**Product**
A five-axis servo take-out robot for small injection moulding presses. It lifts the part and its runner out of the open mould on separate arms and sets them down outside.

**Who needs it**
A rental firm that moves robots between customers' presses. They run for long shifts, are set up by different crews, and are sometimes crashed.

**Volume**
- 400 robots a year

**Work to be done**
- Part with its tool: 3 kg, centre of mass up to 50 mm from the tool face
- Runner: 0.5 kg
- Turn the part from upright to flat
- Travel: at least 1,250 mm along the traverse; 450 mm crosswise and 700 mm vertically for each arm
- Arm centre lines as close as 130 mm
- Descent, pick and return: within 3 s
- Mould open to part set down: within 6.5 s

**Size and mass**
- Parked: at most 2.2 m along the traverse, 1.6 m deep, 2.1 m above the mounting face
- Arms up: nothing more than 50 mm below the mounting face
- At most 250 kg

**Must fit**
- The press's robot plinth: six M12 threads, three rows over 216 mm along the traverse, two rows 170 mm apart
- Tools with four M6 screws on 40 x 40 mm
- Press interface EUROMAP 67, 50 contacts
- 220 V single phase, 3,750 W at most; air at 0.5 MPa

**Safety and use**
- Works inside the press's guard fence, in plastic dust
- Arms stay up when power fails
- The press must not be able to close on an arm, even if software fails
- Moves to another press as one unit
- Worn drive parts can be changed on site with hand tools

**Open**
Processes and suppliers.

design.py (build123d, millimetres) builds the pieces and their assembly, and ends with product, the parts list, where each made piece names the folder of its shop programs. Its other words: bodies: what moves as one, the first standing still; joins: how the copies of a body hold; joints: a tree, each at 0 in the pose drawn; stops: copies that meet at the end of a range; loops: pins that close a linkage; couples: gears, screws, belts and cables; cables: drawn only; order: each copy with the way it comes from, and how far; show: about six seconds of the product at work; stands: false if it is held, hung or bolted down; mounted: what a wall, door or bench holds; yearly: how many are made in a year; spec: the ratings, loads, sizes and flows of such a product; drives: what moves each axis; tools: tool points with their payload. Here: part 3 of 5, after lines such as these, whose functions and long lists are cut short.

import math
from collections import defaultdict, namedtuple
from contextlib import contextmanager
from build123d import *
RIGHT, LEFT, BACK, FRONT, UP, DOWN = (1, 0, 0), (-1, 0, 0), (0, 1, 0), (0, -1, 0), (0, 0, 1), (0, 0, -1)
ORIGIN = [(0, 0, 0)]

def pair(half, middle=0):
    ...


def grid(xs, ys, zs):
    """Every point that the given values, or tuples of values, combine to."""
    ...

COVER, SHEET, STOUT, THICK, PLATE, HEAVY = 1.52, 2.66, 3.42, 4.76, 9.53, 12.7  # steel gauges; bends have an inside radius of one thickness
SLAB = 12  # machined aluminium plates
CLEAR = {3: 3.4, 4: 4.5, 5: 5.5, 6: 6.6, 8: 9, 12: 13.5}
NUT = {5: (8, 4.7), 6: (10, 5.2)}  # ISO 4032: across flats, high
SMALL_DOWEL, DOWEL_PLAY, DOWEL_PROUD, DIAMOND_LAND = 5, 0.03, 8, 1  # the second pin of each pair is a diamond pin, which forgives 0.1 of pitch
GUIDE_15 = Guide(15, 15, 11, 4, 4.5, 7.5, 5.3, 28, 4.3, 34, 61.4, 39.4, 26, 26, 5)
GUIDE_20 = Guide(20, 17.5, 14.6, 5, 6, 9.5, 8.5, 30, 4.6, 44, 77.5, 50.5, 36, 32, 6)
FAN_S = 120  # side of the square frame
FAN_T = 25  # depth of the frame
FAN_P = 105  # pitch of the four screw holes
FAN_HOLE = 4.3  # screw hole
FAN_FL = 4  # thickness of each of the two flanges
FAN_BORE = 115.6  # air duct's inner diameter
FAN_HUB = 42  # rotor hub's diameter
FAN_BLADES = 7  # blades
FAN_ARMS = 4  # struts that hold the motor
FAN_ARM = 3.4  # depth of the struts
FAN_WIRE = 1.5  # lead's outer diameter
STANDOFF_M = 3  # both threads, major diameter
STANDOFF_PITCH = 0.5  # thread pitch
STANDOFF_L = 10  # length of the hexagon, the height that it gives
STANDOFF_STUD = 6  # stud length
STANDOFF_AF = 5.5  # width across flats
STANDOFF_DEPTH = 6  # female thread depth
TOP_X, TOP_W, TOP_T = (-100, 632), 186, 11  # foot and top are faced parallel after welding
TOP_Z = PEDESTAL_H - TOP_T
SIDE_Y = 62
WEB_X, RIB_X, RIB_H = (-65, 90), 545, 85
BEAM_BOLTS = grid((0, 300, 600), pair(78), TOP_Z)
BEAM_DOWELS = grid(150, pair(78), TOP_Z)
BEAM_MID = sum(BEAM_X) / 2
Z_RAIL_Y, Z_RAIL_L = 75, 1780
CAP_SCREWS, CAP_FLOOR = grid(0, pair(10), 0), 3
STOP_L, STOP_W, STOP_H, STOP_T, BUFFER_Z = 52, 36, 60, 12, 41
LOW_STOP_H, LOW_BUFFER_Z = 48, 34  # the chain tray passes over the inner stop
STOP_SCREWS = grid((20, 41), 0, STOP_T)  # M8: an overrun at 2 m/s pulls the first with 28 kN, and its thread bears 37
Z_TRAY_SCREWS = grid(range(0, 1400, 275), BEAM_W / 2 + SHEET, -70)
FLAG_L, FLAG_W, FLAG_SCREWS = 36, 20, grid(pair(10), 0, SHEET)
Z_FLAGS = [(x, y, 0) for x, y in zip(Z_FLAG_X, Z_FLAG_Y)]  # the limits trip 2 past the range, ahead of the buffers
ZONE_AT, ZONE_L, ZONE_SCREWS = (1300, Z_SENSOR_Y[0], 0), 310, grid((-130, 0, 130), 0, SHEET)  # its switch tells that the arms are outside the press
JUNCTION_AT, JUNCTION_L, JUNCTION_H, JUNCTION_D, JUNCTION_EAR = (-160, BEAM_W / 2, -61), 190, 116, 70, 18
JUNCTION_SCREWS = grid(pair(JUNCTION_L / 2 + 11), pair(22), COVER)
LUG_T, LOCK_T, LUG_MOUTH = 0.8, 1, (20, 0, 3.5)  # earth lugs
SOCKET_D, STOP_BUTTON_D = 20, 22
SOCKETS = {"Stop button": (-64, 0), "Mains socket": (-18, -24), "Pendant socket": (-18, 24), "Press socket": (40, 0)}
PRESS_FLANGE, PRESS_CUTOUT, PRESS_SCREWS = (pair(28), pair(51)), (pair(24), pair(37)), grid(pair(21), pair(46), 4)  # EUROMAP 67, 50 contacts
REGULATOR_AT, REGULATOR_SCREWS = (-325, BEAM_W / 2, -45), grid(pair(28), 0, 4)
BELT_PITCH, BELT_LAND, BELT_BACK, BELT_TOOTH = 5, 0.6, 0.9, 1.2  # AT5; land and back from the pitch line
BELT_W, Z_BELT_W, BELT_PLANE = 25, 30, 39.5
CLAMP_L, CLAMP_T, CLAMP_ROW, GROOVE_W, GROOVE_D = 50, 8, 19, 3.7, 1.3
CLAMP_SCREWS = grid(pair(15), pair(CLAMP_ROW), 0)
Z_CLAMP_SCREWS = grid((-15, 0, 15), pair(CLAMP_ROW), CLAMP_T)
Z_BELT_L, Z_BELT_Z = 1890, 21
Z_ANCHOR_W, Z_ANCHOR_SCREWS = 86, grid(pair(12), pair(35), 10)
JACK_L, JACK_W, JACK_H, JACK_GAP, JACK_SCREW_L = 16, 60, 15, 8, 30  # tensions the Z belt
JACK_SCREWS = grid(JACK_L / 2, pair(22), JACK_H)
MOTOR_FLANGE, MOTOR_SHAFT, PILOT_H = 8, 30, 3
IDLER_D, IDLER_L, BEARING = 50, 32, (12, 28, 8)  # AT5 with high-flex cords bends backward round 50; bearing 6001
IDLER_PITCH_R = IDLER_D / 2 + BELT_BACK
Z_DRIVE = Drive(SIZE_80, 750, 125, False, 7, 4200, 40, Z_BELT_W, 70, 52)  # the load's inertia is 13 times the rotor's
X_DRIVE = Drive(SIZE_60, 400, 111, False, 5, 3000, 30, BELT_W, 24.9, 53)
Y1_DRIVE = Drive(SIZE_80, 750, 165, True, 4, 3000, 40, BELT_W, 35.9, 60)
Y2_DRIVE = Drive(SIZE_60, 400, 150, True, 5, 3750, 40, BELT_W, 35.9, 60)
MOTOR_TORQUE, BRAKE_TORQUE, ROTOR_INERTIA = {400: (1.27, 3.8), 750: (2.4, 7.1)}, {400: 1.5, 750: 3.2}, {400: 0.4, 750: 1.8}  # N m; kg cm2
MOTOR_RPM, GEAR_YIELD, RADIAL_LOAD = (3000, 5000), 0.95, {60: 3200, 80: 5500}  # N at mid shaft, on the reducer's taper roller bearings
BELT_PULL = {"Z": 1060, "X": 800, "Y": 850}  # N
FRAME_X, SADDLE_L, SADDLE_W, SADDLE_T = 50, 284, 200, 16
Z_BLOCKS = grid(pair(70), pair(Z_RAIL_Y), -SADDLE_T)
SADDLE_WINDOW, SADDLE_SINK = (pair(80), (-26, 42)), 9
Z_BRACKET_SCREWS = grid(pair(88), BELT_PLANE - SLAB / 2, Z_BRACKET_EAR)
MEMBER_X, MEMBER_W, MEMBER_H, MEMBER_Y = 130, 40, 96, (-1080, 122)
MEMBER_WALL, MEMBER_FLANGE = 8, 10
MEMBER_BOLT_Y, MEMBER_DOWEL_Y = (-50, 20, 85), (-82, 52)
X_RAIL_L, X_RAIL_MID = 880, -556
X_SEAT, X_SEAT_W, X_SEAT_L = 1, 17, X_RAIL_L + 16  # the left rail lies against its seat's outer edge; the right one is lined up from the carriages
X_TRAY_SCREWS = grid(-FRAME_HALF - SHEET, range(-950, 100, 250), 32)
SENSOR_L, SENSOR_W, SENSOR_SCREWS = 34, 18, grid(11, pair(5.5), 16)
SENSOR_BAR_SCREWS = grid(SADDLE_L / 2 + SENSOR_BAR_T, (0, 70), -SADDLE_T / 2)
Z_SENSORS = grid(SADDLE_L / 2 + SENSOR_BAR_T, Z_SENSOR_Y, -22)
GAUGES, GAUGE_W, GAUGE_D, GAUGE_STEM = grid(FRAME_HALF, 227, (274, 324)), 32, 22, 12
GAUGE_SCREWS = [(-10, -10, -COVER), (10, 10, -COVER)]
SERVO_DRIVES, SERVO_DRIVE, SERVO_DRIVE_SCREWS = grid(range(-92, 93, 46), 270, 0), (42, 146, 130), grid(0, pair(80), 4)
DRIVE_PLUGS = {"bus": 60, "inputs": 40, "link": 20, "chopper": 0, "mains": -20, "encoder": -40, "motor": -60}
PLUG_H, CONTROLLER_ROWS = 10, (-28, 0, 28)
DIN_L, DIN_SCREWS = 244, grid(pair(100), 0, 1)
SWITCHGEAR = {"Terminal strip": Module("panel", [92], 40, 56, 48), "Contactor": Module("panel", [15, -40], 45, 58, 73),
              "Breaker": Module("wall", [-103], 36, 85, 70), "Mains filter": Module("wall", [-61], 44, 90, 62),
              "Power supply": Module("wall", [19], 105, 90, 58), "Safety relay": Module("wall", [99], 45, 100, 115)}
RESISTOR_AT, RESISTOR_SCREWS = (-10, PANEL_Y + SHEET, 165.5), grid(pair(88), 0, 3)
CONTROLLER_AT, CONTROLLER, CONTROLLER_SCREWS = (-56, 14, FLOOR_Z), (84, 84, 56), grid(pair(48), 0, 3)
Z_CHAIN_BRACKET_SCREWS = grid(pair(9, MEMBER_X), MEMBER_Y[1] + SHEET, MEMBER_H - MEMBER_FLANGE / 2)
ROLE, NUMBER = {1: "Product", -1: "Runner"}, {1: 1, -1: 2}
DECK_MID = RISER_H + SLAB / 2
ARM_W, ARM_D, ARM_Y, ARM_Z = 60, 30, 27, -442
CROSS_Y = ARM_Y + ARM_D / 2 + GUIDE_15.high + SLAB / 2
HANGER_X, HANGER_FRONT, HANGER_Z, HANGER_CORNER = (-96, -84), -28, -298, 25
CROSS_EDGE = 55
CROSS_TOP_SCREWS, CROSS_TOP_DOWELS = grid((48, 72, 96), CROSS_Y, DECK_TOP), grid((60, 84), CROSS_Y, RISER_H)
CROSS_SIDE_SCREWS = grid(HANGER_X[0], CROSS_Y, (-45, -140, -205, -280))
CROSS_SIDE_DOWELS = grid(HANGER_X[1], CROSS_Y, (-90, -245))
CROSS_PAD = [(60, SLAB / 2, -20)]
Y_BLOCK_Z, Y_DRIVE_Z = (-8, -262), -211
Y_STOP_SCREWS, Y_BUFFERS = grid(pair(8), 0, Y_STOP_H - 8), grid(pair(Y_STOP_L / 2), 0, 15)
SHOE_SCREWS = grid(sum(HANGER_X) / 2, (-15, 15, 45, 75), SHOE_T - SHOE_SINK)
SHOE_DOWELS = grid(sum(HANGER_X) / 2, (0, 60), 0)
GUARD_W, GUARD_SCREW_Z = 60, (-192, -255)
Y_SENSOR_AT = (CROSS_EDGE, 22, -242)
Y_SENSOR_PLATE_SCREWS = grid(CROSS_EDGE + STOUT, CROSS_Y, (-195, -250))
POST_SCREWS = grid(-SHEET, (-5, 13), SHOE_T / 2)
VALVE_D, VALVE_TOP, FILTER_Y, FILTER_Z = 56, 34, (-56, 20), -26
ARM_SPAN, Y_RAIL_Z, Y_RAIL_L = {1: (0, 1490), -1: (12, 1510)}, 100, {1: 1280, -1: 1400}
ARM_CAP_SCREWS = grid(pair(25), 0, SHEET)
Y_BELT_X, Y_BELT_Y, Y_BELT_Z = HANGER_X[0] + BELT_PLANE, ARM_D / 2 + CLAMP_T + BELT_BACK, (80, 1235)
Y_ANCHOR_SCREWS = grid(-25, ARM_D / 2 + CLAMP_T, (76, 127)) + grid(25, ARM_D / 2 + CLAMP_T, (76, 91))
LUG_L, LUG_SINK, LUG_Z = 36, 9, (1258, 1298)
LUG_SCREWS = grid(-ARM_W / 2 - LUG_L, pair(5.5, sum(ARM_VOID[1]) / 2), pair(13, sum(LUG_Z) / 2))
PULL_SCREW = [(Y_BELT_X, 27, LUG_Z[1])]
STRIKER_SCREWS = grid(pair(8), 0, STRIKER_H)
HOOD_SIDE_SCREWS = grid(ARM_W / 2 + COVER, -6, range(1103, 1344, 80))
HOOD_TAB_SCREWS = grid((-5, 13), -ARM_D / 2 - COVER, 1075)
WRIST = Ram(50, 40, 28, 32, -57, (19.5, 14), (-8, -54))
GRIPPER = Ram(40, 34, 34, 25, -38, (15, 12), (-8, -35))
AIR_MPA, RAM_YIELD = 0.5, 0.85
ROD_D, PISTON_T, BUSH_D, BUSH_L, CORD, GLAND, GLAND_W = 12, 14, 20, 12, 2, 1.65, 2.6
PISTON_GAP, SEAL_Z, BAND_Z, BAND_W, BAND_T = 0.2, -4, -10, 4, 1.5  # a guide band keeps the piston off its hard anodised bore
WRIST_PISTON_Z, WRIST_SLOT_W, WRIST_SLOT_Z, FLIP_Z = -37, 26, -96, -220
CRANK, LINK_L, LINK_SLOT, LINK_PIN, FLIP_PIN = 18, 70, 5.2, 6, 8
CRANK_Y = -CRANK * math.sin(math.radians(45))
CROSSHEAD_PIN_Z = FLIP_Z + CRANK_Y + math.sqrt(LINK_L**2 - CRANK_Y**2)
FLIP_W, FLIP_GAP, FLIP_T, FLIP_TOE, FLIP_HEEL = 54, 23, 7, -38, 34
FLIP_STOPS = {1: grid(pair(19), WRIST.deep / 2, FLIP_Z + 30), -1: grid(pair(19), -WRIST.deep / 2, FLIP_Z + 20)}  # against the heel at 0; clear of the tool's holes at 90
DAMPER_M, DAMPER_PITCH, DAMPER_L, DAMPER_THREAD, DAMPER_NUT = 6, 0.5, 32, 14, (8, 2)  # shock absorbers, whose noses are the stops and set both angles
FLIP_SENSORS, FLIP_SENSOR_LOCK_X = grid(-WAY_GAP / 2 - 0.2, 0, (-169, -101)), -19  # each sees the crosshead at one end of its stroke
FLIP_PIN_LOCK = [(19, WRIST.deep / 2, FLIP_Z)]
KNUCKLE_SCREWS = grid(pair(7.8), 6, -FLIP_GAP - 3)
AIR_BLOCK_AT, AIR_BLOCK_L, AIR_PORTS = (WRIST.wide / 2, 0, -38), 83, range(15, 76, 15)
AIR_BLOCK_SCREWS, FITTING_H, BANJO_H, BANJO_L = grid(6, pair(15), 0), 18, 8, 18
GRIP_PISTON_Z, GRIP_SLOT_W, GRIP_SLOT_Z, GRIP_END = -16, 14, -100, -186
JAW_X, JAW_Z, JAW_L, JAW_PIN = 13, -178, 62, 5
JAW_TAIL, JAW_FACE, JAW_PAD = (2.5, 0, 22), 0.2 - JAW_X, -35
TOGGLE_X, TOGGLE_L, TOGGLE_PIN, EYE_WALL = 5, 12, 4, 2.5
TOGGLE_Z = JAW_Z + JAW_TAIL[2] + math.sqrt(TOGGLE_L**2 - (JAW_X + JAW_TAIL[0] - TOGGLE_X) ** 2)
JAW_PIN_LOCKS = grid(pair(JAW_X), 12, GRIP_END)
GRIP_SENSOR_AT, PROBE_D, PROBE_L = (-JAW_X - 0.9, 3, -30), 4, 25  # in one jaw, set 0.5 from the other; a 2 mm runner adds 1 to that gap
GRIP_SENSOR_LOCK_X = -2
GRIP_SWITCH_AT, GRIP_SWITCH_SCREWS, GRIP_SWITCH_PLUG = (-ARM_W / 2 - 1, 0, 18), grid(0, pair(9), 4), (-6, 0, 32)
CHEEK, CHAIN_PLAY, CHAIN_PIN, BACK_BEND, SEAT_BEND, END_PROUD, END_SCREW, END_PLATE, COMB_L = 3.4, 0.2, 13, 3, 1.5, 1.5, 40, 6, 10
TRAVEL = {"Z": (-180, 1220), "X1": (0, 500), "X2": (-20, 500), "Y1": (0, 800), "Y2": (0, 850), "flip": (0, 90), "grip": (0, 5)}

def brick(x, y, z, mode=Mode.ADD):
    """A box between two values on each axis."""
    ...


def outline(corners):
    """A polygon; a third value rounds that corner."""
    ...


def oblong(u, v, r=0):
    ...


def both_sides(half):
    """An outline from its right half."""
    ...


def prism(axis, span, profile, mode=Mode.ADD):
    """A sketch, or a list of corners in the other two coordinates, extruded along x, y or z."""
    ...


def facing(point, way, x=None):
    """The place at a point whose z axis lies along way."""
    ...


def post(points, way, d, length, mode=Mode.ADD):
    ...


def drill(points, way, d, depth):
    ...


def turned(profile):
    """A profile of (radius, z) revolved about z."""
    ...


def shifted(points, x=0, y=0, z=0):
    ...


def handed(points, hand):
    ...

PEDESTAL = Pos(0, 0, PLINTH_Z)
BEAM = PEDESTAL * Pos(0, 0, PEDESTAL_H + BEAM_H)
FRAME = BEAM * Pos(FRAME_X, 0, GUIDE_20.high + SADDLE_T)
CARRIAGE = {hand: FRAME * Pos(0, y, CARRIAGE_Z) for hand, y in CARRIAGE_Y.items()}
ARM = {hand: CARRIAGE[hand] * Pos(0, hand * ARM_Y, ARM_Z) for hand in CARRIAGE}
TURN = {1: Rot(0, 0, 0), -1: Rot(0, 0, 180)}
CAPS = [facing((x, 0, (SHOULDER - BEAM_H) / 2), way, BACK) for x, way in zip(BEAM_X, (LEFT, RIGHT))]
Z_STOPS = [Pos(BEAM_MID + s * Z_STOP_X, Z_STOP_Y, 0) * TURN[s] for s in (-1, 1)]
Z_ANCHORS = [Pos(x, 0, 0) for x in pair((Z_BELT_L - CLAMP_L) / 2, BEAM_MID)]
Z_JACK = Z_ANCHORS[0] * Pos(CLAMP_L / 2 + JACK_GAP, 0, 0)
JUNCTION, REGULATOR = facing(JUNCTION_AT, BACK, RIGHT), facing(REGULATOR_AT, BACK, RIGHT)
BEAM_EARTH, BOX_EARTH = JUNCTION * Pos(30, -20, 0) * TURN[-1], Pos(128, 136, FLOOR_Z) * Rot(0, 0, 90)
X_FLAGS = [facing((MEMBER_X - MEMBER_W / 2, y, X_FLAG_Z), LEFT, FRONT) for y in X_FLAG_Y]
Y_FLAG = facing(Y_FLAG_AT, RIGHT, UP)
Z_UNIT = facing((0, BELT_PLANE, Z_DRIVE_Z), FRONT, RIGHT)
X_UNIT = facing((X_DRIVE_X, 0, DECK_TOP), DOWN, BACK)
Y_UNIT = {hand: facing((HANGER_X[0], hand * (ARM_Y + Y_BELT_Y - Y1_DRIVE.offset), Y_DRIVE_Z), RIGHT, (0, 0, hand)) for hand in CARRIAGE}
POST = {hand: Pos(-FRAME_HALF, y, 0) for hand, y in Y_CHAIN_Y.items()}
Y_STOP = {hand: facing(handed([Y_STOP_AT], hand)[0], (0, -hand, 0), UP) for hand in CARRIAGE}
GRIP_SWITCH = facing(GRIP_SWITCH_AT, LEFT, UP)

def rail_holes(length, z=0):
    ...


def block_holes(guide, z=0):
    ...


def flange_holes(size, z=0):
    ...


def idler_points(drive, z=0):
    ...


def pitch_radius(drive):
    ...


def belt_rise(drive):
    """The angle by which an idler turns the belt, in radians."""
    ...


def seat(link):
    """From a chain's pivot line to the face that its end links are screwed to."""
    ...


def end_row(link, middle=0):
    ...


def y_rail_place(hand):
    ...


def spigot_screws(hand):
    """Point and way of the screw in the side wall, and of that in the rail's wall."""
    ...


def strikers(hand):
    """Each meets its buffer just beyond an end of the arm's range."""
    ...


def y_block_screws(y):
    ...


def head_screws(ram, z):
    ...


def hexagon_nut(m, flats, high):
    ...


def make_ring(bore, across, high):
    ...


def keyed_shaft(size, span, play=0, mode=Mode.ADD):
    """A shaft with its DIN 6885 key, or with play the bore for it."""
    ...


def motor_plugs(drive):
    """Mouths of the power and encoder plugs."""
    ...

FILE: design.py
def make_pulley(drive):
    r, half = pitch_radius(drive) - BELT_LAND, BELT_PLANE - drive.size.shoulder
    with BuildPart() as p:
        with BuildSketch():
            Circle(r)
            with PolarLocations(r, drive.teeth):
                Rectangle(2 * BELT_TOOTH, 3, mode=Mode.SUBTRACT)
        extrude(amount=half, both=True)
        post(grid(0, 0, (-half, half - 1.5)), UP, 2 * r + 6, 1.5)
        keyed_shaft(drive.size, pair(half), 0.02, Mode.SUBTRACT)
    return p.part


def make_belt(length, width):
    """The straight run along x, its pitch line on y = 0 and its teeth toward -y."""
    root, tip = -BELT_LAND, -BELT_LAND - BELT_TOOTH
    middles = [BELT_PITCH * (k + 0.5) - length / 2 for k in range(length // BELT_PITCH)]
    teeth = [c for x in middles for c in ((x - 1.8, root), (x - 1.25, tip), (x + 1.25, tip), (x + 1.8, root))]
    with BuildPart() as p:
        prism("z", pair(width / 2), [(-length / 2, BELT_BACK), (-length / 2, root), *teeth, (length / 2, root), (length / 2, BELT_BACK)])
    return p.part


def make_belt_bight(drive):
    r, (x, y, _) = pitch_radius(drive), idler_points(drive)[1]
    rise = belt_rise(drive)
    out, idler = Vector(math.sin(rise), math.cos(rise)), Vector(x, y)
    with BuildPart() as p:
        with BuildSketch():
            for skin, mode in ((BELT_BACK - 0.05, Mode.ADD), (0.02 - BELT_LAND, Mode.SUBTRACT)):
                foot = idler - Vector(0, IDLER_PITCH_R - skin)
                with BuildLine():
                    RadiusArc((0, r + skin), out * (r + skin), r + skin)
                    Line(out * (r + skin), idler - out * (IDLER_PITCH_R - skin))
                    RadiusArc(idler - out * (IDLER_PITCH_R - skin), foot, skin - IDLER_PITCH_R)
                    Polyline(foot, (0, foot.Y), (0, r + skin))
                make_face(mode=mode)
            with Locations((0, -drive.offset)):
                Rectangle(4 * x, 2 * BELT_BACK, mode=Mode.SUBTRACT)
            mirror(about=Plane.YZ)
        extrude(amount=drive.belt / 2, both=True)
    return p.part


def cheek(link, length):
    """A side plate, round at the pivot on the origin and hollowed for its neighbour at length; its corners are the bend stops."""
    r, way = link.high / 2, math.copysign(1, length)
    inner, outer = [way * (abs(length) - r * math.tan(math.radians(a))) for a in (link.bend / 2 + 2, BACK_BEND + 2)]
    with BuildSketch() as sketch:
        Circle(r)
        add(outline([(0, -r), (outer, -r), (length, 0), (inner, r), (0, r)]))
        with Locations((length, 0)):
            Circle(r + CHAIN_PLAY, mode=Mode.SUBTRACT)
            for angle in (link.bend + 1, -BACK_BEND - 1):
                with Locations(Rot(0, 0, way * angle) * Pos(way * r, 0)):
                    Rectangle(2 * r, 2 * (r + CHAIN_PLAY), mode=Mode.SUBTRACT)
    return sketch.sketch


def cheek_spans(link, side):
    """Across the chain: outer plate, the gap, inner plate."""
    a, b, c, d = [side * (link.wide / 2 - inset) for inset in (0, CHEEK, CHEEK + CHAIN_PLAY, 2 * CHEEK + CHAIN_PLAY)]
    return (a, b), (b, c), (c, d)


def make_chain_link(link):
    outer, inner = cheek(link, link.pitch), Pos(link.pitch, 0) * cheek(link, -link.pitch)
    room = link.wide / 2 - 2 * CHEEK - CHAIN_PLAY
    with BuildPart() as p:
        for side in (1, -1):
            for span, plate in zip(cheek_spans(link, side), (outer, outer & inner, inner)):
                prism("y", span, plate)
            brick(pair(link.bar / 2, link.pitch / 2 + 3), pair(room), (side * link.high / 2, side * (link.high / 2 - 3)))
        drill([(0, -link.wide / 2, 0)], BACK, CHAIN_PIN, link.wide)
        drill([(link.pitch, -link.wide / 2, 0)], BACK, CHAIN_PIN + 0.3, link.wide)
    return p.part


def make_chain_pins(link):
    with BuildPart() as p:
        for side in (1, -1):
            post([(0, side * (link.wide / 2 + 0.3), 0)], (0, -side, 0), CHAIN_PIN, 2 * CHEEK)
    return p.part


def end_screws(link, way, z=0):
    return grid(way * END_SCREW, end_row(link), z - seat(link))


def make_chain_end(link, way):
    """The end link with two M5 inserts and a comb that the cables are tied to: way -1 is the fixed one, with inner plates, 1 the moving one."""
    r, far = link.high / 2, way * (END_SCREW + 10)
    with BuildPart() as p:
        for side in (1, -1):
            span = cheek_spans(link, side)[1 - way]
            post([(0, min(span), 0)], BACK, link.high, CHEEK)
            brick((0, far), span, pair(r))
        brick((way * (r + 6), far), pair(link.wide / 2), (-seat(link), END_PLATE - seat(link)))
        for k in range(link.wide // 14):
            brick((far, far + way * COMB_L), pair(4, 14 * k - 7 * (link.wide // 14 - 1)), (END_PLATE / 2 - seat(link), END_PLATE - seat(link)))
        drill([(0, -link.wide / 2, 0)], BACK, CHAIN_PIN + (0.3 if way < 0 else 0), link.wide)
        drill(end_screws(link, way), UP, 5, END_PLATE)
    return p.part


def make_sensor():
    with BuildPart() as p:
        prism("x", pair(SENSOR_L / 2), oblong(pair(SENSOR_W / 2), (0, SENSOR_W), 1))
        brick((6, SENSOR_L / 2), pair(SENSOR_W / 2), (SENSOR_SCREWS[0][2], SENSOR_W), Mode.SUBTRACT)
        drill(SENSOR_SCREWS, DOWN, 3.2, SENSOR_W)
    return p.part


def make_fitting():
    with BuildPart() as p:
        with BuildSketch():
            RegularPolygon(5, 6, major_radius=False)
        extrude(amount=6)
        turned([(0, -4), (2.5, -4), (2.5, 0), (4.9, 0), (4.9, 15), (4, 15), (4, 16.5), (5.5, 16.5), (5.5, FITTING_H), (0, FITTING_H)])
        drill([(0, 0, FITTING_H)], DOWN, 6, 13)
        drill([(0, 0, FITTING_H)], DOWN, 2.5, FITTING_H + 4)
    return p.part


def make_speed_valve():
    """Banjo flow control, M5; the tube leaves along x."""
    with BuildPart() as p:
        turned([(0, -4), (2.5, -4), (2.5, 0), (5, 0), (5, 14), (2, 14), (2, 17), (3.5, 17), (3.5, 21), (0, 21)])
        post([(0, 0, BANJO_H)], RIGHT, 9.4, BANJO_L)
        drill([(BANJO_L, 0, BANJO_H)], LEFT, 4, 11)
        drill([(BANJO_L, 0, BANJO_H)], LEFT, 2, BANJO_L)
        drill([(0, 0, -4)], UP, 2.5, 13.5)
    return p.part


def valve_ports(stations):
    """The A ports of all stations, then their B ports."""
    return grid((-9, -21), [16 * (k - (stations - 1) / 2) for k in range(stations)], 28)


def make_valve_island(stations):
    """Manifold with its solenoid valves on top and the vacuum ejector's filter below."""
    with BuildPart() as p:
        brick((-VALVE_D, 0), pair(34), (-12, 18))
        for _, y, _ in valve_ports(stations)[:stations]:
            brick((-VALVE_D + 2, -30), pair(7, y), (18, VALVE_TOP))
        post(valve_ports(stations), DOWN, 10, 10)
        post([(14 - VALVE_D, FILTER_Y[0], FILTER_Z)], BACK, 26, FILTER_Y[1] - FILTER_Y[0])
        brick((4 - VALVE_D, -10), (-10, 30), (-36, -12))
        drill(shifted(POST_SCREWS, SHEET), LEFT, CLEAR[5], VALVE_D)
    return p.part


def lugged_case(size, lugs, m):
    """An apparatus on a base with two screw lugs."""
    (w, h, d), (x, y, t) = size, lugs[-1]
    prism("z", (0, d), oblong(pair(w / 2), pair(h / 2), 2))
    prism("z", (0, t), oblong(pair(x + 6), pair(y + 6), 2))
    drill(lugs, DOWN, CLEAR[m], t)


def make_servo_drive():
    w, h, d = SERVO_DRIVE
    with BuildPart() as p:
        lugged_case(SERVO_DRIVE, SERVO_DRIVE_SCREWS, 4)
        for y in DRIVE_PLUGS.values():
            brick(pair(8), pair(9.5, y), (d, d + PLUG_H))
        for x in range(-15, 16, 6):  # cooling slots
            for y in pair(h / 2):
                brick(pair(1.5, x), pair(3, y), (20, d - 20), Mode.SUBTRACT)
    return p.part


def make_controller():
    w, h, d = CONTROLLER
    with BuildPart() as p:
        lugged_case(CONTROLLER, CONTROLLER_SCREWS, 4)
        for y in CONTROLLER_ROWS:
            brick(pair(w / 2 - 4), pair(6, y), (d, d + PLUG_H))
    return p.part


def make_braking_resistor():
    with BuildPart() as p:
        lugged_case((160, 40, 20), RESISTOR_SCREWS, 4)
        for y in range(-12, 13, 8):
            brick(pair(80), pair(2, y), (17, 20), Mode.SUBTRACT)
    return p.part


def make_regulator():
    with BuildPart() as p:
        lugged_case((40, 40, 50), REGULATOR_SCREWS, 5)
        post([(0, 20, 28)], BACK, 36, 75)  # bowl
        post([(0, -20, 28)], FRONT, 28, 22)  # knob
        post([(0, 0, 50)], UP, 38, 16)  # gauge
        post([(-20, 12, 28)], LEFT, 12, 28)  # plug for the works' air hose
    return p.part


def make_grip_switch():
    with BuildPart() as p:
        brick((-6, 16), pair(15), (0, 4))
        prism("z", (4, 44), oblong((6, 40), pair(15), 2))
        post([(40, 0, 18)], RIGHT, 16, 14)
        post([GRIP_SWITCH_PLUG], RIGHT, 12, 12)
        drill(GRIP_SWITCH_SCREWS, DOWN, CLEAR[4], 4)
    return p.part


def make_probe():
    with BuildPart() as p:
        post(ORIGIN, UP, PROBE_D, PROBE_L)
    return p.part


def make_shock_absorber():
    with BuildPart() as p:
        turned([(0, 0), (DAMPER_M / 2 - 0.4, 0), (DAMPER_M / 2, -0.4), (DAMPER_M / 2, -DAMPER_L), (0, -DAMPER_L)])
        with BuildSketch(Plane.XY.offset(-DAMPER_L)):
            RegularPolygon(1, 6, major_radius=False)
        extrude(amount=2, mode=Mode.SUBTRACT)
    return p.part


def make_guide_band(ram):
    return make_ring(ram.bore - 2 * BAND_T - 0.04, ram.bore - 0.04, BAND_W)


def make_pressure_switch():
    with BuildPart() as p:
        prism("z", (0, GAUGE_D), oblong(pair(GAUGE_W / 2), pair(GAUGE_W / 2), 2))
        brick(pair(12), (-2, 12), (GAUGE_D - 0.6, GAUGE_D), Mode.SUBTRACT)
        post(grid((-9, 0, 9), -9, GAUGE_D), UP, 5, 0.8)
        post(ORIGIN, DOWN, 12, GAUGE_STEM)
        drill(shifted(GAUGE_SCREWS, z=COVER), UP, 3, 6)
    return p.part

def make_din_rail():
    with BuildPart() as p:
        prism("x", pair(DIN_L / 2), both_sides([(13.5, 0), (13.5, 6.5), (17.5, 6.5), (17.5, 7.5), (12.5, 7.5), (12.5, 1)]))
        drill(DIN_SCREWS, DOWN, CLEAR[4], 1)
    return p.part


def make_switchgear(name):
    """A module that clips over the top-hat rail, with a row of terminals on each shoulder."""
    *_, width, high, depth = SWITCHGEAR[name]
    with BuildPart() as p:
        prism("x", pair(width / 2), both_sides([(high / 2, 3), (high / 2, depth - 14), (high / 2 - 16, depth - 14), (high / 2 - 16, depth)]))
        prism("x", pair(width / 2), both_sides([(16, 3), (16, 6.5), (17.5, 6.5), (17.5, 7.5)]), Mode.SUBTRACT)
        drill(grid((-11, 0, 11), pair(high / 2 - 8), depth - 14), DOWN, 6, 4)
    return p.part


def make_fan_frame():
    with BuildPart() as frame:
        with BuildSketch(Plane.XY, Plane.XY.offset(FAN_T - FAN_FL)):
            RectangleRounded(FAN_S, FAN_S, (FAN_S - FAN_P) * 0.42)
        extrude(amount=FAN_FL)
        with Locations((0, 0, FAN_T / 2)):
            Cylinder(FAN_S / 2 - 0.2, FAN_T)
            Cylinder(FAN_BORE / 2, FAN_T, mode=Mode.SUBTRACT)
        with Locations((0, 0, FAN_ARM / 2)):
            Cylinder(FAN_HUB / 2, FAN_ARM)  # motor's base, with the circuit board inside
        reach = (FAN_BORE + 1 - FAN_HUB) / 2 + 1
        for k in range(FAN_ARMS):
            with Locations(Location((0, 0, 0), (0, 0, 360 / FAN_ARMS * k - 90)) * Location((FAN_HUB / 2 - 1 + reach / 2, 0, FAN_ARM / 2))):
                Box(reach, 2 * FAN_WIRE + 1.4, FAN_ARM)
        with Locations(*[(x, y, FAN_T / 2) for x in (-FAN_P / 2, FAN_P / 2) for y in (-FAN_P / 2, FAN_P / 2)]):
            Cylinder(FAN_HOLE / 2, FAN_T, mode=Mode.SUBTRACT)
        with Locations((0, -FAN_HUB / 2 + 1 - FAN_S / 2, FAN_WIRE / 2)):
            Box(2 * FAN_WIRE + 0.1, FAN_S, FAN_WIRE + 0.1, mode=Mode.SUBTRACT)  # the leads' channel, out through the flange
    return frame.part


def make_fan_rotor():
    low, high = FAN_ARM + 0.4, FAN_T - 0.5
    tall, tip = high - low - 0.8, FAN_BORE / 2 - 0.012 * FAN_S - 0.1
    with BuildPart() as blade:
        for r, lean in ((FAN_HUB / 2 - 0.6, 48), (tip + 2, 28)):
            c, s = math.cos(math.radians(lean)), math.sin(math.radians(lean))
            half = tall / s / 2 * 0.94
            with BuildSketch(Plane((r, 0, (low + high) / 2), (0, c, s), (1, 0, 0))):
                with BuildLine():
                    ThreePointArc((-half, 0), (0, half * 0.14 + 0.5 + FAN_S / 150), (half, 0))
                    ThreePointArc((half, 0), (0, half * 0.14), (-half, 0))
                make_face()
        loft()
        with Locations((0, 0, (low + high) / 2)):
            Cylinder(tip, high - low, mode=Mode.INTERSECT)
    with BuildPart() as rotor:
        with Locations((0, 0, (low + high) / 2)):
            Cylinder(FAN_HUB / 2, high - low)
        fillet(rotor.edges().group_by(Axis.Z)[-1], FAN_HUB * 0.04)
        for k in range(FAN_BLADES):
            add(blade.part.rotate(Axis.Z, 360 / FAN_BLADES * k))
    return rotor.part


def make_standoff():
    up, down = (Align.CENTER, Align.CENTER, Align.MIN), (Align.CENTER, Align.CENTER, Align.MAX)
    with BuildPart() as standoff:
        Cylinder(0.59 * STANDOFF_AF, STANDOFF_L, align=up)
        chamfer(standoff.edges().filter_by(GeomType.CIRCLE), 0.08 * STANDOFF_AF)  # turned ends, which cut the hexagon's corners
        with BuildSketch():
            RegularPolygon(STANDOFF_AF / 2, 6, major_radius=False, rotation=30)
        extrude(amount=STANDOFF_L, mode=Mode.INTERSECT)
        with Locations((0, 0, STANDOFF_L)):
            Cylinder(STANDOFF_M / 2, STANDOFF_DEPTH, align=down, mode=Mode.SUBTRACT)  # female thread, at its major diameter
        Cylinder(STANDOFF_M / 2 - 0.65 * STANDOFF_PITCH, 1.5 * STANDOFF_PITCH, align=down)  # undercut
        with Locations((0, 0, -1.5 * STANDOFF_PITCH)):
            Cylinder(STANDOFF_M / 2, STANDOFF_STUD - 1.5 * STANDOFF_PITCH, align=down)  # stud
        chamfer(standoff.edges().group_by(Axis.Z)[0], 0.6 * STANDOFF_PITCH)
    return standoff.part


def make_earth_lug():
    x, _, z = LUG_MOUTH
    with BuildPart() as p:
        post(ORIGIN, UP, 10, LUG_T)
        brick((0, x), pair(2), (0, LUG_T))
        post([(x, 0, z - LOCK_T)], LEFT, 5.6, 9)
        drill([(x, 0, z - LOCK_T)], LEFT, 3, 8)
        drill(ORIGIN, UP, 5.3, LUG_T)
    return p.part


def make_socket():
    r = SOCKET_D / 2
    with BuildPart() as p:
        turned([(0, -14), (r, -14), (r, 0), (r + 3, 0), (r + 3, 2), (r, 2), (r, 10), (r - 2, 10), (r - 2, 1), (0, 1)])
        brick(pair(1), (r - 3, r - 1), (1, 10))  # key
    return p.part


def make_press_socket():
    """Bulkhead housing with its insert, and the studs that the plug's levers lock on."""
    (_, x), (_, y) = PRESS_CUTOUT
    with BuildPart() as p:
        prism("z", (0, PRESS_SCREWS[0][2]), oblong(*PRESS_FLANGE, 5))
        prism("z", (0, 26), oblong(pair(x + 3), pair(y + 3), 5))
        prism("z", (12, 26), oblong(*PRESS_CUTOUT, 3), Mode.SUBTRACT)
        prism("z", (-14, 24), oblong(pair(x - 2), pair(y - 2), 2))
        post(grid(-x - 7, pair(y / 2), 18), RIGHT, 5, 2 * x + 14)
        drill(PRESS_SCREWS, DOWN, CLEAR[4], PRESS_SCREWS[0][2])
    return p.part


def make_stop_button():
    r = STOP_BUTTON_D / 2
    with BuildPart() as p:
        turned([(0, -30), (r - 1, -30), (r - 1, -14), (r, -14), (r, 0), (r + 4, 0), (r + 4, 8), (9, 8), (9, 16), (20, 16), (20, 28, 8), (0, 28)])
    return p.part


def make_panel_nut(d):
    return hexagon_nut(d, d + 4, 4)


# ======== Putting it together

PLACES, BODIES, STEPS = defaultdict(list), defaultdict(list), [[]]
JOINS, JOINTS, STOPS, LOOPS, COUPLES, DRIVES, CABLES = [], [], [], [], [], [], []
CHAINS, MOTOR_PLUGS, SENSORS = {}, {}, {}
AXES = {"Z": Z_DRIVE, "X1": X_DRIVE, "X2": X_DRIVE, "Y1": Y1_DRIVE, "Y2": Y2_DRIVE}
WRIST_AT = ARM[1] * Pos(0, 0, ARM_SPAN[1][0] - WRIST.head)
GRIPPER_AT = ARM[-1] * Pos(0, 0, ARM_SPAN[-1][0] - GRIPPER.head) * TURN[-1]
SENSING_JAW = GRIPPER_AT * TURN[-1] * Pos(JAW_X, 0, JAW_Z)
VALVES = {hand: CARRIAGE[hand] * POST[hand] * Pos(-SHEET, 0, 0) for hand in CARRIAGE}
STATIONS = {1: 4, -1: 1}


def spot(place, point=(0, 0, 0)):
    return [round(v, 3) for v in (place * Pos(point)).position]


def heading(place, way):
    return [round(v, 4) for v in (place * Pos(way)).position - place.position]


def new_copy(piece, body, place):
    PLACES[piece].append(place)
    BODIES[body].append(f"{piece}-{len(PLACES[piece])}")
    return BODIES[body][-1]


def step(names, way=None, travel=60, **how):
    STEPS[-1].append({"put": names, **({"from": list(way), "travel": travel} if way else {}), **how})
    return names


def put(piece, body, places, way=None, travel=60, **how):
    return step([new_copy(piece, body, place) for place in (places if isinstance(places, list) else [places])], way, travel, **how)


def screw(size, body, frame, points, way, kind="Screw"):
    """Screws whose heads bear at the points and look along way, both given in frame."""
    return put(f"{kind} {size}", body, [frame * facing(q, way) for q in points], heading(frame, way), int(size.split("x")[1]) + 2)


def button(size, body, frame, points, way):
    return screw(size, body, frame, points, way, "Button screw")


def set_screw(size, body, frame, tips, way):
    """Set screws whose tips bear at the points."""
    length = int(size.split("x")[1])
    return screw(size, body, frame, [Vector(q) + Vector(way) * length for q in tips], way, "Set screw")


def join(these, those, how):
    JOINS.extend([a, b, how] for a in these for b in those)


def joint(name, kind, parent, body, place, axis, **more):
    JOINTS.append({"name": name, "type": kind, "on": parent, "moves": body, "at": spot(place), "axis": heading(place, axis), **more})


@contextmanager
def group(name, way=None, travel=60, **how):
    """What is built aside and then comes as one."""
    STEPS.append([])
    yield
    steps = STEPS.pop()
    STEPS[-1].append({"group": name, "steps": steps})
    step(["@" + name], way, travel, **how)


def drive_names(drive):
    return (f"Motor {drive.watts} W" + " braked" * drive.brake, f"Reducer {drive.size.square} i{drive.ratio}", f"Pulley {drive.teeth}T bore {drive.size.shaft}")


def fit_drive(axis, body, unit, belt_way):
    """Reducer, motor, pulley and idlers on their plate. belt_way: how the belt passes along the unit's x when the axis advances."""
    drive = AXES[axis]
    size, (motor, reducer, pulley) = drive.size, drive_names(drive)
    out, back, wheel, rotor = heading(unit, UP), heading(unit, DOWN), f"{axis} pulley", f"{axis} rotor"
    _, output, coupling = step([new_copy(reducer, body, unit), new_copy(reducer + " output", wheel, unit), new_copy(reducer + " input", rotor, unit)], back, 70)
    screw("M5x20", body, unit, flange_holes(size, SLAB), UP)
    flange_face = unit * Pos(0, 0, -size.reducer)
    case = flange_face * Rot(0, 0, {"Z": -90, "X": 0, "Y": 180}[axis[0]])
    by = step([new_copy(motor, body, case), new_copy(motor + " rotor", rotor, flange_face)], back, 40)
    screw("M5x16", body, flange_face, flange_holes(size, -MOTOR_FLANGE), DOWN)
    MOTOR_PLUGS[axis] = [case * facing(q, FRONT, RIGHT) for q in motor_plugs(drive)]
    end = 2 * BELT_PLANE - size.shoulder
    toothed = put(pulley, wheel, unit * Pos(0, 0, BELT_PLANE), out, 40)
    put("End washer", wheel, unit * Pos(0, 0, end), out, 10)
    button("M5x12", wheel, unit, [(0, 0, end + SHEET)], UP)
    for k, point in enumerate(idler_points(drive), 1):
        idler, pin = f"{axis} idler {k}", unit * Pos(point)
        with group(idler, out, 50):
            roller = put("Idler", idler, pin * Pos(0, 0, BELT_PLANE))
            for z, way in ((BELT_PLANE - IDLER_L / 2, back), (BELT_PLANE + IDLER_L / 2 - BEARING[2], out)):
                rings = step([new_copy("Bearing outer ring", idler, pin * Pos(0, 0, z)), new_copy("Bearing inner ring", body, pin * Pos(0, 0, z))], way, 12)
                join(rings[:1], roller, "press")
                if way is back:
                    put("Idler spacer", body, pin * Pos(0, 0, z + BEARING[2]), out, 30)
            put("Idler sleeve", body, pin * Pos(0, 0, SLAB), back, 40)
        put("Idler washer", body, pin * Pos(0, 0, BELT_PLANE + IDLER_L / 2), out, 10)
        button("M8x60", body, pin, [(0, 0, BELT_PLANE + IDLER_L / 2 + THICK)], UP)
        joint(idler, "hinge", body, idler, pin * Pos(0, 0, BELT_PLANE), UP)
    joint(wheel, "hinge", body, wheel, unit, UP)
    joint(rotor, "hinge", body, rotor, flange_face, UP)
    COUPLES.append({"follows": rotor, "drive": wheel, "ratio": drive.ratio, "between": [coupling, output], "unit": True})
    rated, peak = [round(t * drive.ratio * GEAR_YIELD * 1000 / pitch_radius(drive)) for t in MOTOR_TORQUE[drive.watts]]
    DRIVES.append({"joint": axis, "by": by, "rated": rated, "peak": min(peak, BELT_PULL[axis[0]]), "brake": drive.brake,
                   "speed": round(drive.rpm / 60 / drive.ratio * drive.teeth * BELT_PITCH)})
    return axis, body, unit, belt_way, toothed


def thread_belt(fitted, belt):
    """Leads the belt under the idlers and over the pulley."""
    axis, body, unit, belt_way, pulley = fitted
    bight = put(f"{axis[0]} belt bight", body, unit * Pos(0, 0, BELT_PLANE), in_place="threaded")
    COUPLES.insert(0, {"follows": f"{axis} pulley", "drive": axis, "ratio": round(-belt_way * math.degrees(1 / pitch_radius(AXES[axis])), 4),
                       "between": pulley + belt, "belt": bight[0]})


def fit_rail(piece, guide, length, body, place):
    put(piece, body, place, heading(place, UP), 30)
    screw({4: "M4x16", 5: "M5x20"}[guide.screw], body, place, rail_holes(length, guide.rail_h - guide.sink), UP)


def fit_dowels(size, body, frame, points, way, host):
    """A round pin and a diamond pin, pressed into the host with their inner ends at the two points."""
    for kind, point in zip(("Dowel", "Diamond pin"), points):
        place = frame * facing(point, way, Vector(points[1]) - Vector(points[0]))
        join(put(f"{kind} {size}", body, place, heading(frame, way), 30), host, "press")


def fit_stop(piece, buffer, body, place):
    put(piece, body, place, UP)
    screw("M8x25", body, place, STOP_SCREWS, UP)
    put(buffer, body, place * facing((0, 0, BUFFER_Z if piece == "Stop" else LOW_BUFFER_Z), LEFT), heading(place, LEFT), 12)


def fit_sensor(name, body, place, piece="Proximity switch"):
    put(piece, body, place, heading(place, UP), 8)
    screw("M3x20", body, place, SENSOR_SCREWS, UP)
    SENSORS[name] = place * facing((SENSOR_L / 2, 0, 8), RIGHT)


def fit_flag(piece, body, place):
    put(piece, body, place, heading(place, UP), 10)
    button("M4x10", body, place, FLAG_SCREWS, UP)


def fit_lug(body, place):
    """The serrated washer bites through the coat."""
    put("Lock washer", body, place, heading(place, UP), 10)
    put("Earth lug", body, place * Pos(0, 0, LOCK_T), heading(place, UP), 10)


def fit_earth(body, place):
    fit_lug(body, place)
    screw("M5x8", body, place, [(0, 0, LOCK_T + LUG_T)], UP)


def fit_clinch_nuts(sheet, nuts, body="traverse", frame=FRAME):
    for m, points, side in nuts:
        join(put(f"Clinch nut M{m}", body, [frame * facing(q, side) for q in points], heading(frame, side), 5), sheet, "press")


def fit_edge_strip(piece, body, place):
    put(piece, body, place, in_place="wound")


def build_base():
    body = "base"
    with group("pedestal"):  # MIG fillet welds, 6 mm, in a jig; then foot and top are faced, drilled and reamed
        foot = put("Foot plate", body, PEDESTAL)
        webs = put("Pedestal web", body, [PEDESTAL * Pos(x, 0, 0) for x in WEB_X], UP)
        sides = [put("Pedestal side", body, PEDESTAL * Pos(0, s * (SIDE_Y - PLATE / 2), 0), (0, s, 0))[0] for s in (-1, 1)]
        rib = put("Pedestal rib", body, PEDESTAL * Pos(RIB_X, 0, TOP_Z), UP, 100)
        top = put("Pedestal top", body, PEDESTAL, UP)
        join(sides, foot + webs + rib + top, "weld")
        join(webs, foot + top, "weld")
        join(rib, top, "weld")
    fit_dowels("8x20", body, PEDESTAL, shifted(BEAM_DOWELS, z=TOP_T + DOWEL_PROUD - 20), UP, top)
    put("Beam", body, BEAM, UP)
    screw("M12x30", body, PEDESTAL, BEAM_BOLTS, DOWN)
    for y in pair(Z_RAIL_Y):
        fit_rail("Z rail", GUIDE_20, Z_RAIL_L, body, BEAM * Pos(BEAM_MID, y, 0))
    for at in Z_FLAGS:
        fit_flag("Flag", body, BEAM * Pos(at))
    put("Zone strip", body, BEAM * Pos(ZONE_AT), UP, 10)
    button("M4x10", body, BEAM * Pos(ZONE_AT), ZONE_SCREWS, UP)
    put("Z chain tray", body, BEAM, BACK)
    screw("M5x10", body, BEAM, Z_TRAY_SCREWS, BACK)
    box = BEAM * JUNCTION
    fit_earth(body, BEAM * BEAM_EARTH)
    with group("connector box", BACK):
        press = box * Pos(*SOCKETS["Press socket"], JUNCTION_D)
        fit_clinch_nuts(put("Connector box", body, box), [(4, [(x, y, -COVER) for x, y, _ in PRESS_SCREWS], DOWN)], body, press)
        fit_edge_strip("Connector edge strip", body, box * facing((JUNCTION_L / 2 - COVER, 0, 0), RIGHT, BACK))
        for piece, nut in (("Mains socket", "Socket nut"), ("Pendant socket", "Socket nut"), ("Stop button", "Stop button nut")):
            put(piece, body, box * Pos(*SOCKETS[piece], JUNCTION_D), BACK, 40)
            put(nut, body, box * Pos(*SOCKETS[piece], JUNCTION_D - COVER - 4), FRONT, 40)
        put("Press socket", body, press, BACK, 40)
        screw("M4x10", body, press, PRESS_SCREWS, UP)
    put("Lock washer", body, box * Pos(JUNCTION_SCREWS[0]), BACK, 10)  # earths the box to the beam
    screw("M5x10", body, box, shifted(JUNCTION_SCREWS[:1], z=LOCK_T) + JUNCTION_SCREWS[1:], UP)
    put("Filter regulator", body, BEAM * REGULATOR, BACK)
    screw("M5x12", body, BEAM * REGULATOR, REGULATOR_SCREWS, UP)


def build_traverse():
    body = "traverse"
    joint("Z", "slide", "base", body, FRAME * Pos(0, -Z_RAIL_Y, -SADDLE_T - 20), RIGHT, range=TRAVEL["Z"])
    put("Z guide block", body, [FRAME * Pos(q) for q in Z_BLOCKS], LEFT, 500)
    put("Saddle", body, FRAME, UP)
    screw("M5x12", body, FRAME, [q for x, y, _ in Z_BLOCKS for q in shifted(block_holes(GUIDE_20, -SADDLE_SINK), x, y)], UP)
    with group("Z drive", UP, 80):
        put("Z motor bracket", body, FRAME)
        drive = fit_drive("Z", body, FRAME * Z_UNIT, -1)
    screw("M6x30", body, FRAME, Z_BRACKET_SCREWS, UP)
    for anchor in Z_ANCHORS:
        put("Z belt anchor", "base", BEAM * anchor, UP)
        screw("M6x20", "base", BEAM * anchor, Z_ANCHOR_SCREWS, UP)
    put("Jack block", "base", BEAM * Z_JACK, UP)
    screw("M6x25", "base", BEAM * Z_JACK, JACK_SCREWS, UP)
    screw(f"M6x{JACK_SCREW_L}", "base", BEAM * Z_JACK, [(JACK_SCREW_L - JACK_GAP, 0, JACK_H / 2)], RIGHT)
    belt = put("Z belt", "base", BEAM * facing((BEAM_MID, 0, Z_BELT_Z), FRONT, RIGHT), in_place="threaded")
    thread_belt(drive, belt)
    for anchor in Z_ANCHORS:
        clamp = BEAM * anchor * Pos(0, 0, Z_BELT_Z + BELT_BACK)
        join(put("Z belt clamp", "base", clamp, UP), belt, "clamp")
        screw("M5x20", "base", clamp, Z_CLAMP_SCREWS, UP)
    for piece, stop, cap in zip(("Low stop", "Stop"), Z_STOPS, CAPS):
        fit_stop(piece, "Z buffer", "base", BEAM * stop)
        put("Beam cap", "base", BEAM * cap, heading(cap, UP))
        button("M5x12", "base", BEAM * cap, shifted(CAP_SCREWS, z=CAP_FLOOR), UP)
    put("Sensor bar", body, FRAME * Pos(SADDLE_L / 2, 0, 0), RIGHT)
    screw("M5x16", body, FRAME, SENSOR_BAR_SCREWS, RIGHT)
    for name, at in zip(("outside", "Z in", "Z out"), Z_SENSORS):
        fit_sensor(name, body, FRAME * facing(at, RIGHT, UP))
    for piece, x in zip(("Left member", "Right member"), pair(MEMBER_X)):
        fit_dowels("8x24", body, FRAME, grid(x, MEMBER_DOWEL_Y, -SADDLE_T), UP, ["Saddle-1"])
        put(piece, body, FRAME * Pos(x, 0, 0), UP)
        put("Screw M8x25", body, [FRAME * Pos(q) for q in grid(x, MEMBER_BOLT_Y, MEMBER_FLANGE)], UP, 120)
        fit_rail("X rail", GUIDE_15, X_RAIL_L, body, FRAME * Pos(x, X_RAIL_MID, MEMBER_H - X_SEAT) * Rot(0, 0, 90))
    for flag in X_FLAGS:
        fit_flag("X flag", body, FRAME * flag)
    put("Z chain bracket", body, FRAME, BACK)
    screw("M4x12", body, FRAME, Z_CHAIN_BRACKET_SCREWS, BACK)
    put("X chain tray", body, FRAME, LEFT)
    screw("M5x10", body, FRAME, X_TRAY_SCREWS, LEFT)


def fit_barrel(name, ram, body, place):
    """Body, rod seal and bush of the wrist or the gripper."""
    barrel = put(f"{name} body", body, place)
    put("Rod seal", body, place * Pos(0, 0, ram.floor - BUSH_L - GLAND_W / 2), UP, 90)
    join(put("Rod bush", body, place * Pos(0, 0, ram.floor), UP, 90), barrel, "press")
    return barrel


def fit_piston(name, ram, body, piston, place, piston_z, outlet):
    """A key in the crown screws the rod into the linkage below; then come the head and both flow controls."""
    with group(piston, UP, 200):
        put(f"{name} piston", piston, place * Pos(0, 0, piston_z))
        put(f"{name} guide band", piston, place * Pos(0, 0, piston_z + BAND_Z - BAND_W / 2), in_place="wound")
        put(f"{name} piston seal", piston, place * Pos(0, 0, piston_z + SEAL_Z), UP, 15)
    put(f"{name} head seal", body, place * Pos(0, 0, -GLAND_W / 2), UP, 10)
    put(f"{name} head", body, place, UP)
    put("Screw M4x20", body, [place * Pos(q) for q in head_screws(ram, 12)], UP, 70)
    for z in ram.ports:
        put("Flow control", body, place * facing((-ram.wide / 2, 0, z), LEFT, outlet), heading(place, LEFT), 10)


def air_drive(name, ram, by, speed):
    """Rated is the pull of the rod side, peak the push of the crown, both less the seals' friction."""
    rated, peak = [round(RAM_YIELD * AIR_MPA * math.pi / 4 * (ram.bore**2 - rod**2)) for rod in (ROD_D, 0)]
    DRIVES.append({"joint": name, "by": by, "rated": rated, "peak": peak, "speed": speed})


def build_wrist(body):
    plate, piston, link, pivot = "flip plate", "wrist piston", "flip link", WRIST_AT * Pos(0, 0, FLIP_Z)
    crank, eye = pivot * Pos(0, CRANK_Y, CRANK_Y), WRIST_AT * Pos(0, 0, CROSSHEAD_PIN_Z)
    barrel = fit_barrel("Wrist", WRIST, body, WRIST_AT)
    with group("flip linkage", DOWN, 130):  # both pins float between the cheeks of the fork
        put("Knuckle", plate, pivot)
        put("Flip link", link, crank * facing((0, 0, 0), RIGHT, eye.position - crank.position), FRONT, 30)
        put("Dowel 6x24", plate, crank * facing((-12, 0, 0), RIGHT), RIGHT, 30)
        put("Crosshead", piston, eye, UP, 20)
        put("Dowel 6x18", piston, eye * facing((-9, 0, 0), RIGHT), RIGHT, 30)
    join(put("Dowel 8x50", body, pivot * facing((-WRIST.wide / 2, 0, 0), RIGHT), RIGHT), barrel, "press")
    set_screw("M4x12", body, WRIST_AT, [(x, FLIP_PIN / 2, z) for x, _, z in FLIP_PIN_LOCK], BACK)
    fit_piston("Wrist", WRIST, body, piston, WRIST_AT, WRIST_PISTON_Z, DOWN)
    for (side, points), angle in zip(FLIP_STOPS.items(), TRAVEL["flip"]):
        way = (0, side, 0)
        seats = [WRIST_AT * facing(q, way) for q in points]
        noses = put("Shock absorber", body, [at * Pos(0, 0, FLIP_GAP - WRIST.deep / 2) for at in seats], way, DAMPER_L)
        put("Absorber nut", body, seats, way, 10)
        STOPS.append({"joint": "flip", "at": angle, "between": ["Flip plate-1", noses[0]]})
    put("Flip sensor", body, [WRIST_AT * facing(q, LEFT) for q in FLIP_SENSORS], LEFT, 20)
    set_screw("M4x12", body, WRIST_AT, [(FLIP_SENSOR_LOCK_X, PROBE_D / 2, z) for _, _, z in FLIP_SENSORS], BACK)
    put("Flip plate", plate, pivot, DOWN, 70)
    screw("M4x12", plate, pivot, KNUCKLE_SCREWS, DOWN)
    block = WRIST_AT * Pos(AIR_BLOCK_AT)
    put("Air block", body, block, RIGHT)
    screw("M4x12", body, block, AIR_BLOCK_SCREWS, RIGHT)
    for way in (UP, DOWN):
        put("Push-in fitting", body, [block * facing(q, way, RIGHT) for q in grid(AIR_PORTS, 0, way[2] * SLAB / 2)], way, 10)
    joint("flip", "hinge", body, plate, pivot, LEFT, range=TRAVEL["flip"])
    joint(piston, "slide", body, piston, WRIST_AT * Pos(0, 0, WRIST.floor), UP, range=(0, round(-2 * CRANK_Y, 2)))
    joint(link, "hinge", piston, link, eye, RIGHT)
    LOOPS.append({"between": [link, plate], "at": spot(crank), "axis": RIGHT})
    air_drive(piston, WRIST, [*barrel, "Wrist piston-1"], 64)


def build_gripper(body):
    piston, head = "gripper piston", GRIPPER_AT * Pos(0, 0, TOGGLE_Z)
    barrel = fit_barrel("Gripper", GRIPPER, body, GRIPPER_AT)
    joint("grip", "slide", body, piston, GRIPPER_AT * Pos(0, 0, GRIPPER.floor), UP, range=TRAVEL["grip"])
    STOPS.append({"joint": "grip", "at": TRAVEL["grip"][1], "between": ["Gripper piston-1", "Gripper head-1"]})
    with group("toggle", DOWN, 90):  # the four pins float between the cheeks of the fork
        put("Toggle head", piston, head)
        for side, name in ((1, "left"), (-1, "right")):
            jaw, link, pivot = f"{name} jaw", f"{name} toggle", GRIPPER_AT * TURN[side] * Pos(JAW_X, 0, JAW_Z)
            knee, tail = head * Pos(side * TOGGLE_X, 0, 0), pivot * Pos(JAW_TAIL)
            put("Toggle link", link, facing(knee.position, BACK, tail.position - knee.position), DOWN, 20)
            put("Dowel 4x12", piston, knee * facing((0, -6, 0), BACK), FRONT, 20)
            put("Jaw", jaw, pivot, DOWN, 20)
            put("Dowel 4x12", jaw, tail * facing((0, -6, 0), BACK), FRONT, 20)
            joint(jaw, "hinge", body, jaw, pivot, FRONT)
            joint(link, "hinge", piston, link, knee, FRONT)
            LOOPS.append({"between": [link, jaw], "at": spot(tail), "axis": BACK})
    join(put("Dowel 5x32", body, [GRIPPER_AT * facing(q, BACK) for q in grid(pair(JAW_X), -16, JAW_Z)], FRONT, 40), barrel, "press")
    set_screw("M3x5", body, GRIPPER_AT, [(x, y, JAW_Z - JAW_PIN / 2) for x, y, _ in JAW_PIN_LOCKS], DOWN)
    fit_piston("Gripper", GRIPPER, body, piston, GRIPPER_AT, GRIP_PISTON_Z, BACK)
    _, y, z = GRIP_SENSOR_AT
    put("Grip sensor", "right jaw", SENSING_JAW * facing(GRIP_SENSOR_AT, RIGHT), heading(SENSING_JAW, RIGHT), 25)
    set_screw("M3x5", "right jaw", SENSING_JAW, [(GRIP_SENSOR_LOCK_X, y - PROBE_D / 2, z)], FRONT)
    air_drive("grip", GRIPPER, [*barrel, "Gripper piston-1"], 50)  # the crown shuts the jaws: 60 N each on a 5 mm runner


def build_arm(hand, body):
    arm, toward, away = ARM[hand], (0, hand, 0), (0, -hand, 0)
    put(f"{ROLE[hand]} arm", body, arm)
    with group(f"{body} end", DOWN, 40):
        (build_wrist if hand > 0 else build_gripper)(body)
    for (point, way), size in zip(spigot_screws(hand), ("M5x20", "M5x16")):
        button(size, body, arm, [point], way)
    if hand < 0:
        put("Grip switch", body, GRIPPER_AT * GRIP_SWITCH, RIGHT)
        screw("M4x10", body, GRIPPER_AT * GRIP_SWITCH, GRIP_SWITCH_SCREWS, UP)
    fit_rail(f"Y{NUMBER[hand]} rail", GUIDE_15, Y_RAIL_L[hand], body, arm * y_rail_place(hand))
    fit_flag("Flag", body, arm * Y_FLAG)
    for place in strikers(hand):
        put("Striker", body, arm * place, toward, 10)
        screw("M5x30", body, arm * place, STRIKER_SCREWS, UP)
    anchors = put("Y belt anchor", body, arm * Pos(0, hand * (ARM_D + CLAMP_T) / 2, 0), toward)
    button("M5x16", body, arm, handed(Y_ANCHOR_SCREWS, hand), toward)
    put("Tension lug", body, arm * Pos(0, 0, sum(LUG_Z) / 2) * Rot(90 - 90 * hand, 0, 0), LEFT)
    screw("M5x35", body, arm, handed(shifted(LUG_SCREWS, LUG_SINK), hand), LEFT)
    ends = (Y_BELT_Z[0] + CLAMP_L / 2, Y_BELT_Z[1] - CLAMP_L / 2)
    anchors = anchors + put("Tensioner", body, arm * Pos(Y_BELT_X, hand * ARM_D / 2, ends[1]) * TURN[hand], toward)
    put("Nut M6", body, [arm * Pos(x, y, LUG_Z[0] - NUT[6][1]) for x, y, _ in handed(PULL_SCREW, hand)], toward, 20)  # locks the screw to the lug
    screw("M6x60", body, arm, handed(PULL_SCREW, hand), UP)
    belt = put("Y belt", body, arm * facing((Y_BELT_X, hand * Y_BELT_Y, sum(Y_BELT_Z) / 2), RIGHT, (0, 0, hand)), in_place="threaded")
    join(anchors, belt, "clamp")
    for z in ends:
        clamp = arm * facing((Y_BELT_X, hand * (Y_BELT_Y + BELT_LAND), z), away, UP)
        put("Belt clamp", body, clamp, toward)
        screw("M5x16", body, clamp, shifted(CLAMP_SCREWS, z=BELT_LAND + BELT_BACK + CLAMP_T), UP)
    put(f"{ROLE[hand]} chain bracket", body, arm, away)
    button("M4x8", body, arm, handed(HOOD_SIDE_SCREWS, hand), RIGHT)
    button("M4x6", body, arm, handed(HOOD_TAB_SCREWS, hand), away)
    return belt

def build_carriage(hand):
    n, role, frame = NUMBER[hand], ROLE[hand], CARRIAGE[hand]
    body, arm, toward, away = f"{role.lower()} carriage", f"{role.lower()} arm", (0, hand, 0), (0, -hand, 0)
    # both carriages share the rails, and the controller keeps X2 behind X1
    after = {} if hand > 0 else {"after": {"X1": TRAVEL["X1"][1]}}
    joint(f"X{n}", "slide", "traverse", body, frame * Pos(MEMBER_X, 0, -20), FRONT, range=TRAVEL[f"X{n}"], **after)
    joint(f"Y{n}", "slide", body, arm, frame * Pos(0, hand * (ARM_Y + ARM_D / 2 + 8), sum(Y_BLOCK_Z) / 2), DOWN, range=TRAVEL[f"Y{n}"])
    fit_dowels("5x16", body, frame, handed(shifted(SHOE_DOWELS, z=-DOWEL_PROUD), hand), UP, put(f"{role} hanger", body, frame))
    lift = fit_drive(f"Y{n}", body, frame * Y_UNIT[hand], -hand)
    with group(arm, RIGHT, 80):
        belt = build_arm(hand, arm)
        put(f"Y{n} guide block", body, [frame * facing((0, hand * (CROSS_Y - SLAB / 2), z), toward, UP) for z in Y_BLOCK_Z], UP, 1400)
        with group(f"Y{n} cross plate", toward):
            plate = put("Cross plate", body, frame * Pos(0, hand * CROSS_Y, 0))
            fit_dowels("5x16", body, frame, handed(shifted(CROSS_SIDE_DOWELS, DOWEL_PROUD), hand), LEFT, plate)
            fit_dowels("5x16", body, frame, handed(shifted(CROSS_TOP_DOWELS, z=-DOWEL_PROUD), hand), UP, plate)
            put("Y stop", body, frame * Y_STOP[hand], away)
            screw("M5x30", body, frame * Y_STOP[hand], Y_STOP_SCREWS, UP)
            for point, way in zip(Y_BUFFERS, (LEFT, RIGHT)):
                put("Y buffer", body, frame * Y_STOP[hand] * facing(point, way), heading(Y_STOP[hand], way), 12)
        button("M4x16", body, frame, y_block_screws(hand * (CROSS_Y + SLAB / 2)), toward)
        cap = ARM[hand] * Pos(0, 0, ARM_SPAN[hand][1]) * TURN[hand]
        put("Arm cap", arm, cap, UP)
        screw("M5x10", arm, cap, ARM_CAP_SCREWS, UP)
    screw("M6x25", body, frame, handed(CROSS_SIDE_SCREWS, hand), LEFT)
    thread_belt(lift, belt)
    if hand > 0:
        put("Carriage buffer", body, frame * facing(shifted(CROSS_PAD, y=CROSS_Y)[0], toward), toward, 12)
    put("Belt guard", body, frame * Pos(HANGER_X[0] + GUARD_W / 2, 0, 0) * TURN[hand], away, 90)
    button("M4x8", body, frame, grid(sum(HANGER_X) / 2, hand * (HANGER_FRONT - COVER), GUARD_SCREW_Z), away)
    put("Shoe", body, frame, UP)
    screw("M5x20", body, frame, handed(SHOE_SCREWS, hand), UP)
    with group(f"X{n} drive", UP):
        put("Drive plate", body, frame * Pos(0, 0, DECK_MID) * Rot(90 - 90 * hand, 0, 0) * Pos(0, 0, -DECK_MID))
        crosswise = fit_drive(f"X{n}", body, frame * X_UNIT, 1)
    screw("M6x25", body, frame, handed(CROSS_TOP_SCREWS, hand), UP)
    with group(f"Y{n} sensor", RIGHT, 30):
        put("Y sensor plate", body, frame * Pos(CROSS_EDGE + STOUT / 2, 0, 0) * TURN[hand])
        fit_sensor(f"Y{n}", body, frame * facing(handed([Y_SENSOR_AT], hand)[0], LEFT, toward), "Top-sensing switch")
    button("M4x10", body, frame, handed(Y_SENSOR_PLATE_SCREWS, hand), RIGHT)
    return crosswise
